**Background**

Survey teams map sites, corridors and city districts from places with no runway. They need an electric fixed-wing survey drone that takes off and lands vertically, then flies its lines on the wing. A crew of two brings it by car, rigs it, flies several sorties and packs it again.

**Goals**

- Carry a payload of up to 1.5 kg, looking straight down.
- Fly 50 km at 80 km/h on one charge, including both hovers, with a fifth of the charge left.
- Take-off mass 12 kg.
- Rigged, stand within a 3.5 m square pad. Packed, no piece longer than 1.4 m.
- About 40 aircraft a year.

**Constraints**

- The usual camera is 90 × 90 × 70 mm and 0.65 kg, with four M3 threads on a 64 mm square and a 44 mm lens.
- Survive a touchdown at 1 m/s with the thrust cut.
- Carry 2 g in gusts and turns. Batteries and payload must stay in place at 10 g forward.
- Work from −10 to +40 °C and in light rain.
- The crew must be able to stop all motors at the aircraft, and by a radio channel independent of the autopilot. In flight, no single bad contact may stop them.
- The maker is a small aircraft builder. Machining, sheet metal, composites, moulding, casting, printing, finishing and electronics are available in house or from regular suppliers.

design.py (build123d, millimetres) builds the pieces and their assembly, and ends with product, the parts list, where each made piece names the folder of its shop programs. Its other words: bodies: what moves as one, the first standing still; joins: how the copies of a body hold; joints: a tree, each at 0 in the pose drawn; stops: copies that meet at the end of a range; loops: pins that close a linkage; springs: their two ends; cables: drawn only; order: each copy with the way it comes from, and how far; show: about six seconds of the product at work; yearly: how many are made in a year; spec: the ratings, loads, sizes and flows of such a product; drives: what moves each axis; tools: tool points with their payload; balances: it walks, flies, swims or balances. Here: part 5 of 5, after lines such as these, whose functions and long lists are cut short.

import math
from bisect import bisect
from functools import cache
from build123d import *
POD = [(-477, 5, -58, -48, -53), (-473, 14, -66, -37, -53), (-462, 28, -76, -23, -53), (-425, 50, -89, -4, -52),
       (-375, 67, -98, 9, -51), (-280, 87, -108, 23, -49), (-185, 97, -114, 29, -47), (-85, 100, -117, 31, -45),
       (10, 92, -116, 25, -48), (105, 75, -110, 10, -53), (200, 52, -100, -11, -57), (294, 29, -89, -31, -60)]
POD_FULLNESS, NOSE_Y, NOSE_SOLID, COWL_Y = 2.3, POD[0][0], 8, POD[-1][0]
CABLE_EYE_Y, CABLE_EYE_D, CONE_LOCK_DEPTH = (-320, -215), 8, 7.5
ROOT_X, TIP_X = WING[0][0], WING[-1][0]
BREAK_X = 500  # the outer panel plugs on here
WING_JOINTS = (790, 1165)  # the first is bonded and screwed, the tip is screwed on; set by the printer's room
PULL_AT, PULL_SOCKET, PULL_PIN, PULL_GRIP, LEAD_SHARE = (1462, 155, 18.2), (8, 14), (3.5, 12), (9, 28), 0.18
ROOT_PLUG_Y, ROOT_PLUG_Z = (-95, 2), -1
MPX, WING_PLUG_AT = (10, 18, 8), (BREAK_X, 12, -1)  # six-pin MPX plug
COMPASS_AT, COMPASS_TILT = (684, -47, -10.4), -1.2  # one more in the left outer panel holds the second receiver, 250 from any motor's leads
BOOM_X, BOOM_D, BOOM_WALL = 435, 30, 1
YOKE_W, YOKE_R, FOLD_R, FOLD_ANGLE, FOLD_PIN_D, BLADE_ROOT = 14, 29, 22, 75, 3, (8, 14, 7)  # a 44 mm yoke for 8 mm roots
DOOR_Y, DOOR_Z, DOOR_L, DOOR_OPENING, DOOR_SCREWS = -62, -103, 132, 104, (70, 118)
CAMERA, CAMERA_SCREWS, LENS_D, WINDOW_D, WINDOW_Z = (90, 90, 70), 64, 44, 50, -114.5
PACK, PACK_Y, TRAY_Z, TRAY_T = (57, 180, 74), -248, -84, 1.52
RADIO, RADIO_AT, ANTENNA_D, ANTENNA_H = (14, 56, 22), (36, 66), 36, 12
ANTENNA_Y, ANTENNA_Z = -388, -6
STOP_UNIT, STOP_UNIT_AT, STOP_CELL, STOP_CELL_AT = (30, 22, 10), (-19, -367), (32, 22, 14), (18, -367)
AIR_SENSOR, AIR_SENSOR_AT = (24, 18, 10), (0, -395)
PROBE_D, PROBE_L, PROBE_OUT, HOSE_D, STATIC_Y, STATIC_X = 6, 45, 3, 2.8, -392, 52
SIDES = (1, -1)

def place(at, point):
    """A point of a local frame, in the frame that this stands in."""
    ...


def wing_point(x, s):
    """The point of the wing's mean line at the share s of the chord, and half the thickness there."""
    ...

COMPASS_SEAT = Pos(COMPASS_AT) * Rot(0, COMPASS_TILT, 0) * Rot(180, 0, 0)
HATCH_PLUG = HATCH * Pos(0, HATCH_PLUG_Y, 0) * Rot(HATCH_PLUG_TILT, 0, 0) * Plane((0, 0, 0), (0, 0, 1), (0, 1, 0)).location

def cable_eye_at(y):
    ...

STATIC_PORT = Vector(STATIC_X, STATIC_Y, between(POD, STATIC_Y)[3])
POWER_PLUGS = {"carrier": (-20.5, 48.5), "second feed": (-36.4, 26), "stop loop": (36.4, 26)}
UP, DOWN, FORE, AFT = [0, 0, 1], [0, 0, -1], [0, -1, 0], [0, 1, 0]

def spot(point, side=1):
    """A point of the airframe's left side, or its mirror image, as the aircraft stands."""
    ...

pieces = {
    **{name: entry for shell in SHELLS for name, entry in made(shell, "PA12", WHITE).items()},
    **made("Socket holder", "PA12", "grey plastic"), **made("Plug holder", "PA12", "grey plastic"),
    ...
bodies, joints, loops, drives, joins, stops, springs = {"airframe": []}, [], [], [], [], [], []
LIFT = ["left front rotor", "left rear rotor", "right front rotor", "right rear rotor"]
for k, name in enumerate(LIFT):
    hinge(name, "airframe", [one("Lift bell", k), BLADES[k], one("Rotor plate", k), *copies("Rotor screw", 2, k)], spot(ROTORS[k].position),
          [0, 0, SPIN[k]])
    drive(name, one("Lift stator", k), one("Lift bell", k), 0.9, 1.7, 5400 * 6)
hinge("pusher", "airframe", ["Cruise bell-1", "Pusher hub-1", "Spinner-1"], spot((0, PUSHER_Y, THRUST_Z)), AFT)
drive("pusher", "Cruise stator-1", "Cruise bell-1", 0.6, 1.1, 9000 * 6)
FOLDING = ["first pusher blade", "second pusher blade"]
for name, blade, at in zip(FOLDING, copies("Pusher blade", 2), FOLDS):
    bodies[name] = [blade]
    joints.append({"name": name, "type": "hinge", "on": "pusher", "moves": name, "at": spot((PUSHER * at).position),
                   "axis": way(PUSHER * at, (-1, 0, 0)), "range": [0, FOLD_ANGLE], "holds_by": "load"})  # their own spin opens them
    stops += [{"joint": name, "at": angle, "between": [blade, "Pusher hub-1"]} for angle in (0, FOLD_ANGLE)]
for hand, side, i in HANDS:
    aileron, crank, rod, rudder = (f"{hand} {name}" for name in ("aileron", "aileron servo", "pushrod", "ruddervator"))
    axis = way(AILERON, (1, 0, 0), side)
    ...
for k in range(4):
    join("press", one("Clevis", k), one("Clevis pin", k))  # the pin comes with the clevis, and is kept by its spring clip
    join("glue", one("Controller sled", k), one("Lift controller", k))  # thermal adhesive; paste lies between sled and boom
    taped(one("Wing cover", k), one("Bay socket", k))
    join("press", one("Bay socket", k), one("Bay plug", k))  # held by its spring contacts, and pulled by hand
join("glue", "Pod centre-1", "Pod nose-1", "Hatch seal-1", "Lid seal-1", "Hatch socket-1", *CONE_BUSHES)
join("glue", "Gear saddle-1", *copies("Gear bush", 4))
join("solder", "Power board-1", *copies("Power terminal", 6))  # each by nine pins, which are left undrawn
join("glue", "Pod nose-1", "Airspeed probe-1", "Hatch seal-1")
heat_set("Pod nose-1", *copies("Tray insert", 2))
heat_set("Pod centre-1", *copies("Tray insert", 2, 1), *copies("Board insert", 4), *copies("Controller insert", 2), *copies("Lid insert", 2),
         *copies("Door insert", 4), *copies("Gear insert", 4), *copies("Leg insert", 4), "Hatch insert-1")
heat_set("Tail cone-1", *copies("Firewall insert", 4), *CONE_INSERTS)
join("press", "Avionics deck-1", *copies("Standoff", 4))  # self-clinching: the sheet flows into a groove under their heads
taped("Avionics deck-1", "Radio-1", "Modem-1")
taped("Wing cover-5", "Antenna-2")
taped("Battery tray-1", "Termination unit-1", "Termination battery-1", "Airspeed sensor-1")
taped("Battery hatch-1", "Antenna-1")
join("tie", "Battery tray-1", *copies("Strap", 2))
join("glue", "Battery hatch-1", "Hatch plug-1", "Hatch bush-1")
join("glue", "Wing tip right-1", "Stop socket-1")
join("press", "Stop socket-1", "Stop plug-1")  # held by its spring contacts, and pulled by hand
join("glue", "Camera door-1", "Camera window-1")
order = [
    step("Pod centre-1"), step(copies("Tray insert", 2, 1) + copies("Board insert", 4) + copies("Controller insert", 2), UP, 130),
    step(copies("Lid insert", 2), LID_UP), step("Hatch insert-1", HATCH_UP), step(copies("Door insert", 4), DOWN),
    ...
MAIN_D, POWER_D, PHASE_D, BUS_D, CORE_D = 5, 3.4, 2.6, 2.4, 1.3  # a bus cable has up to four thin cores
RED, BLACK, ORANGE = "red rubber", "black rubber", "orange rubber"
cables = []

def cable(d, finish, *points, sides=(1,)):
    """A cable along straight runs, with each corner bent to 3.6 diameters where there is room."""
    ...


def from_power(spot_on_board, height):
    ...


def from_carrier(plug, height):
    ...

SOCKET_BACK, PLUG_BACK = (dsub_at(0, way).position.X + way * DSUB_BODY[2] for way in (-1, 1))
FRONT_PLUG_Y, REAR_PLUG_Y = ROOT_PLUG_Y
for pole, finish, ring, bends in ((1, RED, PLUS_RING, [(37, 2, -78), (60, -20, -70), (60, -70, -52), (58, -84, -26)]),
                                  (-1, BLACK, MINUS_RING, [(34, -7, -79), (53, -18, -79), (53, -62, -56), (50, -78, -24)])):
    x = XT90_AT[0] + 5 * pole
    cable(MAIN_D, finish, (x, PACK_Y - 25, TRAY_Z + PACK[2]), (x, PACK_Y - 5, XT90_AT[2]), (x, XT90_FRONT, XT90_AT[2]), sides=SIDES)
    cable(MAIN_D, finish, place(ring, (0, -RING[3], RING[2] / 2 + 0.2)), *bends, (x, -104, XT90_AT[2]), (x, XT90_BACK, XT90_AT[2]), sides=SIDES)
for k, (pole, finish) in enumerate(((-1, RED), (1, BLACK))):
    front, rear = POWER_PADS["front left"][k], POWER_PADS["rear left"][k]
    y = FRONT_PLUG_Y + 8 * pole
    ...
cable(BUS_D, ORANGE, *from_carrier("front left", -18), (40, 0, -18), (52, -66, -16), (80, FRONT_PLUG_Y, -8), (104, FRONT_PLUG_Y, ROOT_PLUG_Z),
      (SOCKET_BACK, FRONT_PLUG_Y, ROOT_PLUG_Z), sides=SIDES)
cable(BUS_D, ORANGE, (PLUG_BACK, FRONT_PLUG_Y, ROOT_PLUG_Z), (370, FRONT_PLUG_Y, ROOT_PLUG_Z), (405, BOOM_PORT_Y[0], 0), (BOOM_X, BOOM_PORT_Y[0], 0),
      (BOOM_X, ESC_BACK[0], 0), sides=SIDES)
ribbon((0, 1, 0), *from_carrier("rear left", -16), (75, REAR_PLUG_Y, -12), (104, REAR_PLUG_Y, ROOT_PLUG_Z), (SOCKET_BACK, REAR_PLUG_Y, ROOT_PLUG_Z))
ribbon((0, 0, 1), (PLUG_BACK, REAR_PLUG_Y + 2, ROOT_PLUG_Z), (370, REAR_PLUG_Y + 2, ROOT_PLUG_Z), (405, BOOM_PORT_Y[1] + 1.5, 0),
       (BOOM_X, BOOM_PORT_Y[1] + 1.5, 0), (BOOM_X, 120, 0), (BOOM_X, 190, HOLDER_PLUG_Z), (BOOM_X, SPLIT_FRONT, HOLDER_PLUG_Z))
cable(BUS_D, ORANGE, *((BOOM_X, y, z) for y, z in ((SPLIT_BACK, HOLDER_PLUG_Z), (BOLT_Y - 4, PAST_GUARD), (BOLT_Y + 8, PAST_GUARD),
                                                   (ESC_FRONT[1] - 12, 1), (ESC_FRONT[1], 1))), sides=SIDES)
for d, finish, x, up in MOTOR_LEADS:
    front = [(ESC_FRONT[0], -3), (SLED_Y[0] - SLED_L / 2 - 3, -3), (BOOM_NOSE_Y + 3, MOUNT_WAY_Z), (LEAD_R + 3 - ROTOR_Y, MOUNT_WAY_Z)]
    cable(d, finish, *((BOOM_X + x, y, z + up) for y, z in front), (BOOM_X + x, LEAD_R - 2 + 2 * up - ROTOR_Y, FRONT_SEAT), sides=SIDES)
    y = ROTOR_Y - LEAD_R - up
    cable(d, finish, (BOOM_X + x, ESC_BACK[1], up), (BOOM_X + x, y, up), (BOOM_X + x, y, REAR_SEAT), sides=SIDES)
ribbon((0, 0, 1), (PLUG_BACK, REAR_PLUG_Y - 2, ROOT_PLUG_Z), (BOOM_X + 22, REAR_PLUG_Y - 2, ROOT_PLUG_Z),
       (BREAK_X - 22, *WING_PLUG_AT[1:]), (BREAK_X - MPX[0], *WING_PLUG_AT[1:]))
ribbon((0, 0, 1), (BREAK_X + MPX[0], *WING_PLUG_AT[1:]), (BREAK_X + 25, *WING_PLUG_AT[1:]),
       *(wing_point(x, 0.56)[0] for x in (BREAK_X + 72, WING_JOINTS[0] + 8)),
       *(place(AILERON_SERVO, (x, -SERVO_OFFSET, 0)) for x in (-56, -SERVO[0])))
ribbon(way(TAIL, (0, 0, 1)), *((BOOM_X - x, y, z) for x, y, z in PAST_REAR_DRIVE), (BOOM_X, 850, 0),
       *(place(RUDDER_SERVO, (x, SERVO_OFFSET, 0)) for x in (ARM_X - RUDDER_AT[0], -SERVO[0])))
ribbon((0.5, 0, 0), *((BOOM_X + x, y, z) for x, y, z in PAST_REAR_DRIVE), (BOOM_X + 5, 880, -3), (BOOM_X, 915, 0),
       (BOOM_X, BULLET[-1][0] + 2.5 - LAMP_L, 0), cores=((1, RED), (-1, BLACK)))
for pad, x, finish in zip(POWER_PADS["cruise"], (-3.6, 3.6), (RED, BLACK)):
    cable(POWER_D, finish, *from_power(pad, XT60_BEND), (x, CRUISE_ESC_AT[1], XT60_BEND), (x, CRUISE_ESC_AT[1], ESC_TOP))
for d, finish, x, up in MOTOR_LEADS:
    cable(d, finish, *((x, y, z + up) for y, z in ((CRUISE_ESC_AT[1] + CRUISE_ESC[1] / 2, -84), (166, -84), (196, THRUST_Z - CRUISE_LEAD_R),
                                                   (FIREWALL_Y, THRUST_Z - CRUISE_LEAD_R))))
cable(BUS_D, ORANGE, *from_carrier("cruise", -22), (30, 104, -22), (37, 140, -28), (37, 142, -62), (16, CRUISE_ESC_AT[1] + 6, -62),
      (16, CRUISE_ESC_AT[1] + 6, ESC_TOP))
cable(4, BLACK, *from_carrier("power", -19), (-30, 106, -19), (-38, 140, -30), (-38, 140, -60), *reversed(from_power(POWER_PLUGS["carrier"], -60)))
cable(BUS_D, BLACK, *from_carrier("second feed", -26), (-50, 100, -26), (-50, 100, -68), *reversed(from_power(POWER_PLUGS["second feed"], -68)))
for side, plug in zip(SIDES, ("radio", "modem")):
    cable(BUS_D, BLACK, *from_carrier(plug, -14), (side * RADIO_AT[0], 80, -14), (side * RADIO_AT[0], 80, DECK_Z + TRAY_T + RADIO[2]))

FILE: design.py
CAN_Y, CAN_Z, UNDER_SPAR = FRONT_PLUG_Y + 3.5, ROOT_PLUG_Z + 3, -12.6  # the second receiver's lead is taped to the floor under each spar
TO_COMPASS = [place(COMPASS_SEAT, (10, -27, -5)), place(COMPASS_SEAT, (6, -17, -5))]
# Through the ribs' front slots, and the end ribs' holes at both joints
TO_STOP_PLUG = [(704, -44, -3), *(wing_point(x, share)[0] for x, share in (
    (718, 0.14), (WING_JOINTS[0], LEAD_SHARE), (835, 0.15), (940, 0.15), (1015, 0.15), (1090, 0.15),
    (WING_JOINTS[1], LEAD_SHARE), (1207, 0.15), (1280, 0.15), (1355, 0.15))),
    *(Vector(PULL_AT) - Vector(back, 0, 0) for back in (30, PULL_SOCKET[1]))]
# The stop plug's lead takes the same way through the right wing as the second receiver's through the left
for side, plug, finish, last_run in ((1, "antenna", BLACK, TO_COMPASS), (-1, "stop plug", RED, TO_STOP_PLUG)):
    cable(BUS_D, finish, *from_carrier(plug, -10), (28, 88, -10), (30, 10, -8), (52, -62, -19), (80, CAN_Y, -5), (104, CAN_Y, CAN_Z),
          (SOCKET_BACK, CAN_Y, CAN_Z), sides=(side,))
    cable(BUS_D, finish, (PLUG_BACK, CAN_Y, CAN_Z), (230, CAN_Y, CAN_Z), (245, -70, UNDER_SPAR), (245, -22, UNDER_SPAR),
          (260, REAR_PLUG_Y - 4, CAN_Z), (400, REAR_PLUG_Y - 4, CAN_Z), (BOOM_X + 24, REAR_PLUG_Y - 3, CAN_Z),
          (BREAK_X - 22, WING_PLUG_AT[1] - 4, WING_PLUG_AT[2]), (BREAK_X - MPX[0], WING_PLUG_AT[1] - 4, WING_PLUG_AT[2]), sides=(side,))
    cable(BUS_D, finish, *((BREAK_X + x, WING_PLUG_AT[1] - 4, WING_PLUG_AT[2]) for x in (MPX[0], 25)),
          *(wing_point(x, 0.54)[0] for x in (BREAK_X + 66, BREAK_X + 160)), (COMPASS_AT[0] + 12, 16, -8.5),
          (COMPASS_AT[0] + 12, -10, -8.5), *last_run, sides=(side,))
cable(BUS_D, BLACK, *from_carrier("camera", -14), (0, -26, -14), (0, -26, DOOR_Z + CAMERA[2]))


def through_eyes(side, lift=0):
    """Forward past the packs, along the nose's wall."""
    return [Vector(side * point.X, point.Y, point.Z + lift) for point in map(cable_eye_at, reversed(CABLE_EYE_Y))]


def at_hatch_plug(x, way, reach):
    """The first two points of a lead that leaves the back of the hatch's plug (way 1) or socket (-1)."""
    return [place(HATCH_PLUG, (way * (MPX[0] + out), x, 0)) for out in (0, reach)]

TRAY_LEVEL, SENSOR_TOP, ANTENNA_LEVEL = TRAY_Z + 6, TRAY_Z + AIR_SENSOR[2], ANTENNA_Z - ANTENNA_H + 4
cable(BUS_D, ORANGE, *from_carrier("nose", -21), (-64, -20, -24), (-76, -150, -46), *through_eyes(-1, -1.4), (-52, -368, -60),
      (-34, AIR_SENSOR_AT[1], TRAY_LEVEL), (-AIR_SENSOR[0] / 2, AIR_SENSOR_AT[1], TRAY_LEVEL))
cable(BUS_D, BLACK, *from_carrier("compass", -6), (9, 20, -6), (9, -30, -18), (-5, -80, -20), *reversed(at_hatch_plug(-5, -1, 15)))
cable(BUS_D, BLACK, *at_hatch_plug(-5, 1, 8), (-15, -120, 22), (-15, -175, 20), (-21, -210, 13), (-21, -260, 11), (0, -338, 4),
      (0, -355, ANTENNA_LEVEL), (0, ANTENNA_Y + ANTENNA_D / 2, ANTENNA_LEVEL))
cable(HOSE_D, "clear", (0, NOSE_Y - PROBE_OUT + PROBE_L, POD[0][4]), (0, STATIC_Y - 6, POD[0][4]), (0, STATIC_Y - 6, SENSOR_TOP))
cable(HOSE_D, "clear", STATIC_PORT + (6, 0, 0), (HOSE_D / 2, STATIC_Y, STATIC_PORT.Z), (HOSE_D / 2, STATIC_Y, SENSOR_TOP), sides=SIDES)

# Stop loop and the termination unit's supply
STOP_TOP, CELL_TOP = TRAY_Z + STOP_UNIT[2], TRAY_Z + STOP_CELL[2]
LOOP_X, LOOP_Y = POWER_PLUGS["stop loop"]
for k, lift in enumerate((-1.3, 1.3)):  # a twin lead to each relay
    x, y = -10 - 8 * k, -360 - 2.6 * k
    cable(BUS_D, RED, *from_power((LOOP_X + 3 - 3 * k, LOOP_Y), -66 + lift), (60, 70, -66 + lift), (78, -20, -60 + lift), (78, -150, -47 + lift),
          *through_eyes(1, lift), (52, y, -53 + lift), (x, y, -53 + lift), (x, y, STOP_TOP))
cable(BUS_D, BLACK, *from_carrier("termination", -18), (-64, -20, -20), (-76, -150, -42), *through_eyes(-1, 1.4), (-52, -366, -54),
      (-28, -366, -54), (-28, -366, STOP_TOP))
for y, finish in ((-370, RED), (-374, BLACK)):
    cable(1.5, finish, (STOP_CELL_AT[0], y, CELL_TOP), (STOP_CELL_AT[0], y, -61), (STOP_UNIT_AT[0], y, -61), (STOP_UNIT_AT[0], y, STOP_TOP))


FOLDED, FLUNG_OPEN = (dict.fromkeys(FOLDING, angle) for angle in (FOLD_ANGLE, 0))

product = {
    "name": "Twin-boom VTOL fixed-wing survey drone",
    "yearly": 40,
    "balances": True,  # it flies; without power it stands on its four legs
    "pieces": pieces, "bodies": bodies, "joins": joins, "joints": joints, "loops": loops, "stops": stops, "springs": springs, "drives": drives,
    "tools": [{"on": "Camera door-1", "at": spot((0, DOOR_Y, DOOR_Z + CAMERA[2] / 2)), "payload_kg": 1.5}],
    "cables": cables, "order": order,
    "show": [
        {"move": {"left aileron": 20, "right aileron": 20, "left ruddervator": 25, "right ruddervator": -25, **FOLDED}, "seconds": 0.6},
        {"move": {"left aileron": 0, "right aileron": 0, "left ruddervator": 0, "right ruddervator": 0}, "seconds": 0.4},
        {"move": {name: 1440 for name in LIFT}, "seconds": 1.3, "steady": True},
        {"move": {**{name: 2520 for name in LIFT}, "pusher": 1080, **FLUNG_OPEN}, "seconds": 1, "steady": True},
        {"move": {"pusher": 2520, "left aileron": -20, "right aileron": -20, "left ruddervator": -25, "right ruddervator": 25},
         "seconds": 1.2, "steady": True},
        {"move": {**{name: 3960 for name in LIFT}, "pusher": 2880, **FOLDED,
                  "left aileron": 0, "right aileron": 0, "left ruddervator": 0, "right ruddervator": 0}, "seconds": 1.3, "steady": True},
        {"move": {"left front leg": 12, "right front leg": 12}, "seconds": 0.2},
        {"move": {"left front leg": 0, "right front leg": 0}, "seconds": 0.3},
    ],
    "spec": {
        "size": [2 * TIP_X, None, None], "volts": 44.4,
        "grams": 12000,
        "loads": [  # full thrust of a front rotor, a rear rotor and the pusher; a pack at 10 g; a front foot at 1.5 m/s and a rear one at 1
            {"on": "Lift stator-1", "newtons": 65, "way": UP}, {"on": "Lift stator-2", "newtons": 65, "way": UP},
            {"on": "Cruise stator-1", "newtons": 45, "way": FORE}, {"on": "Battery-1", "newtons": 170, "way": FORE},
            {"on": "Foot-1", "newtons": 520, "way": UP}, {"on": "Rear foot-1", "newtons": 240, "way": UP}]},
}
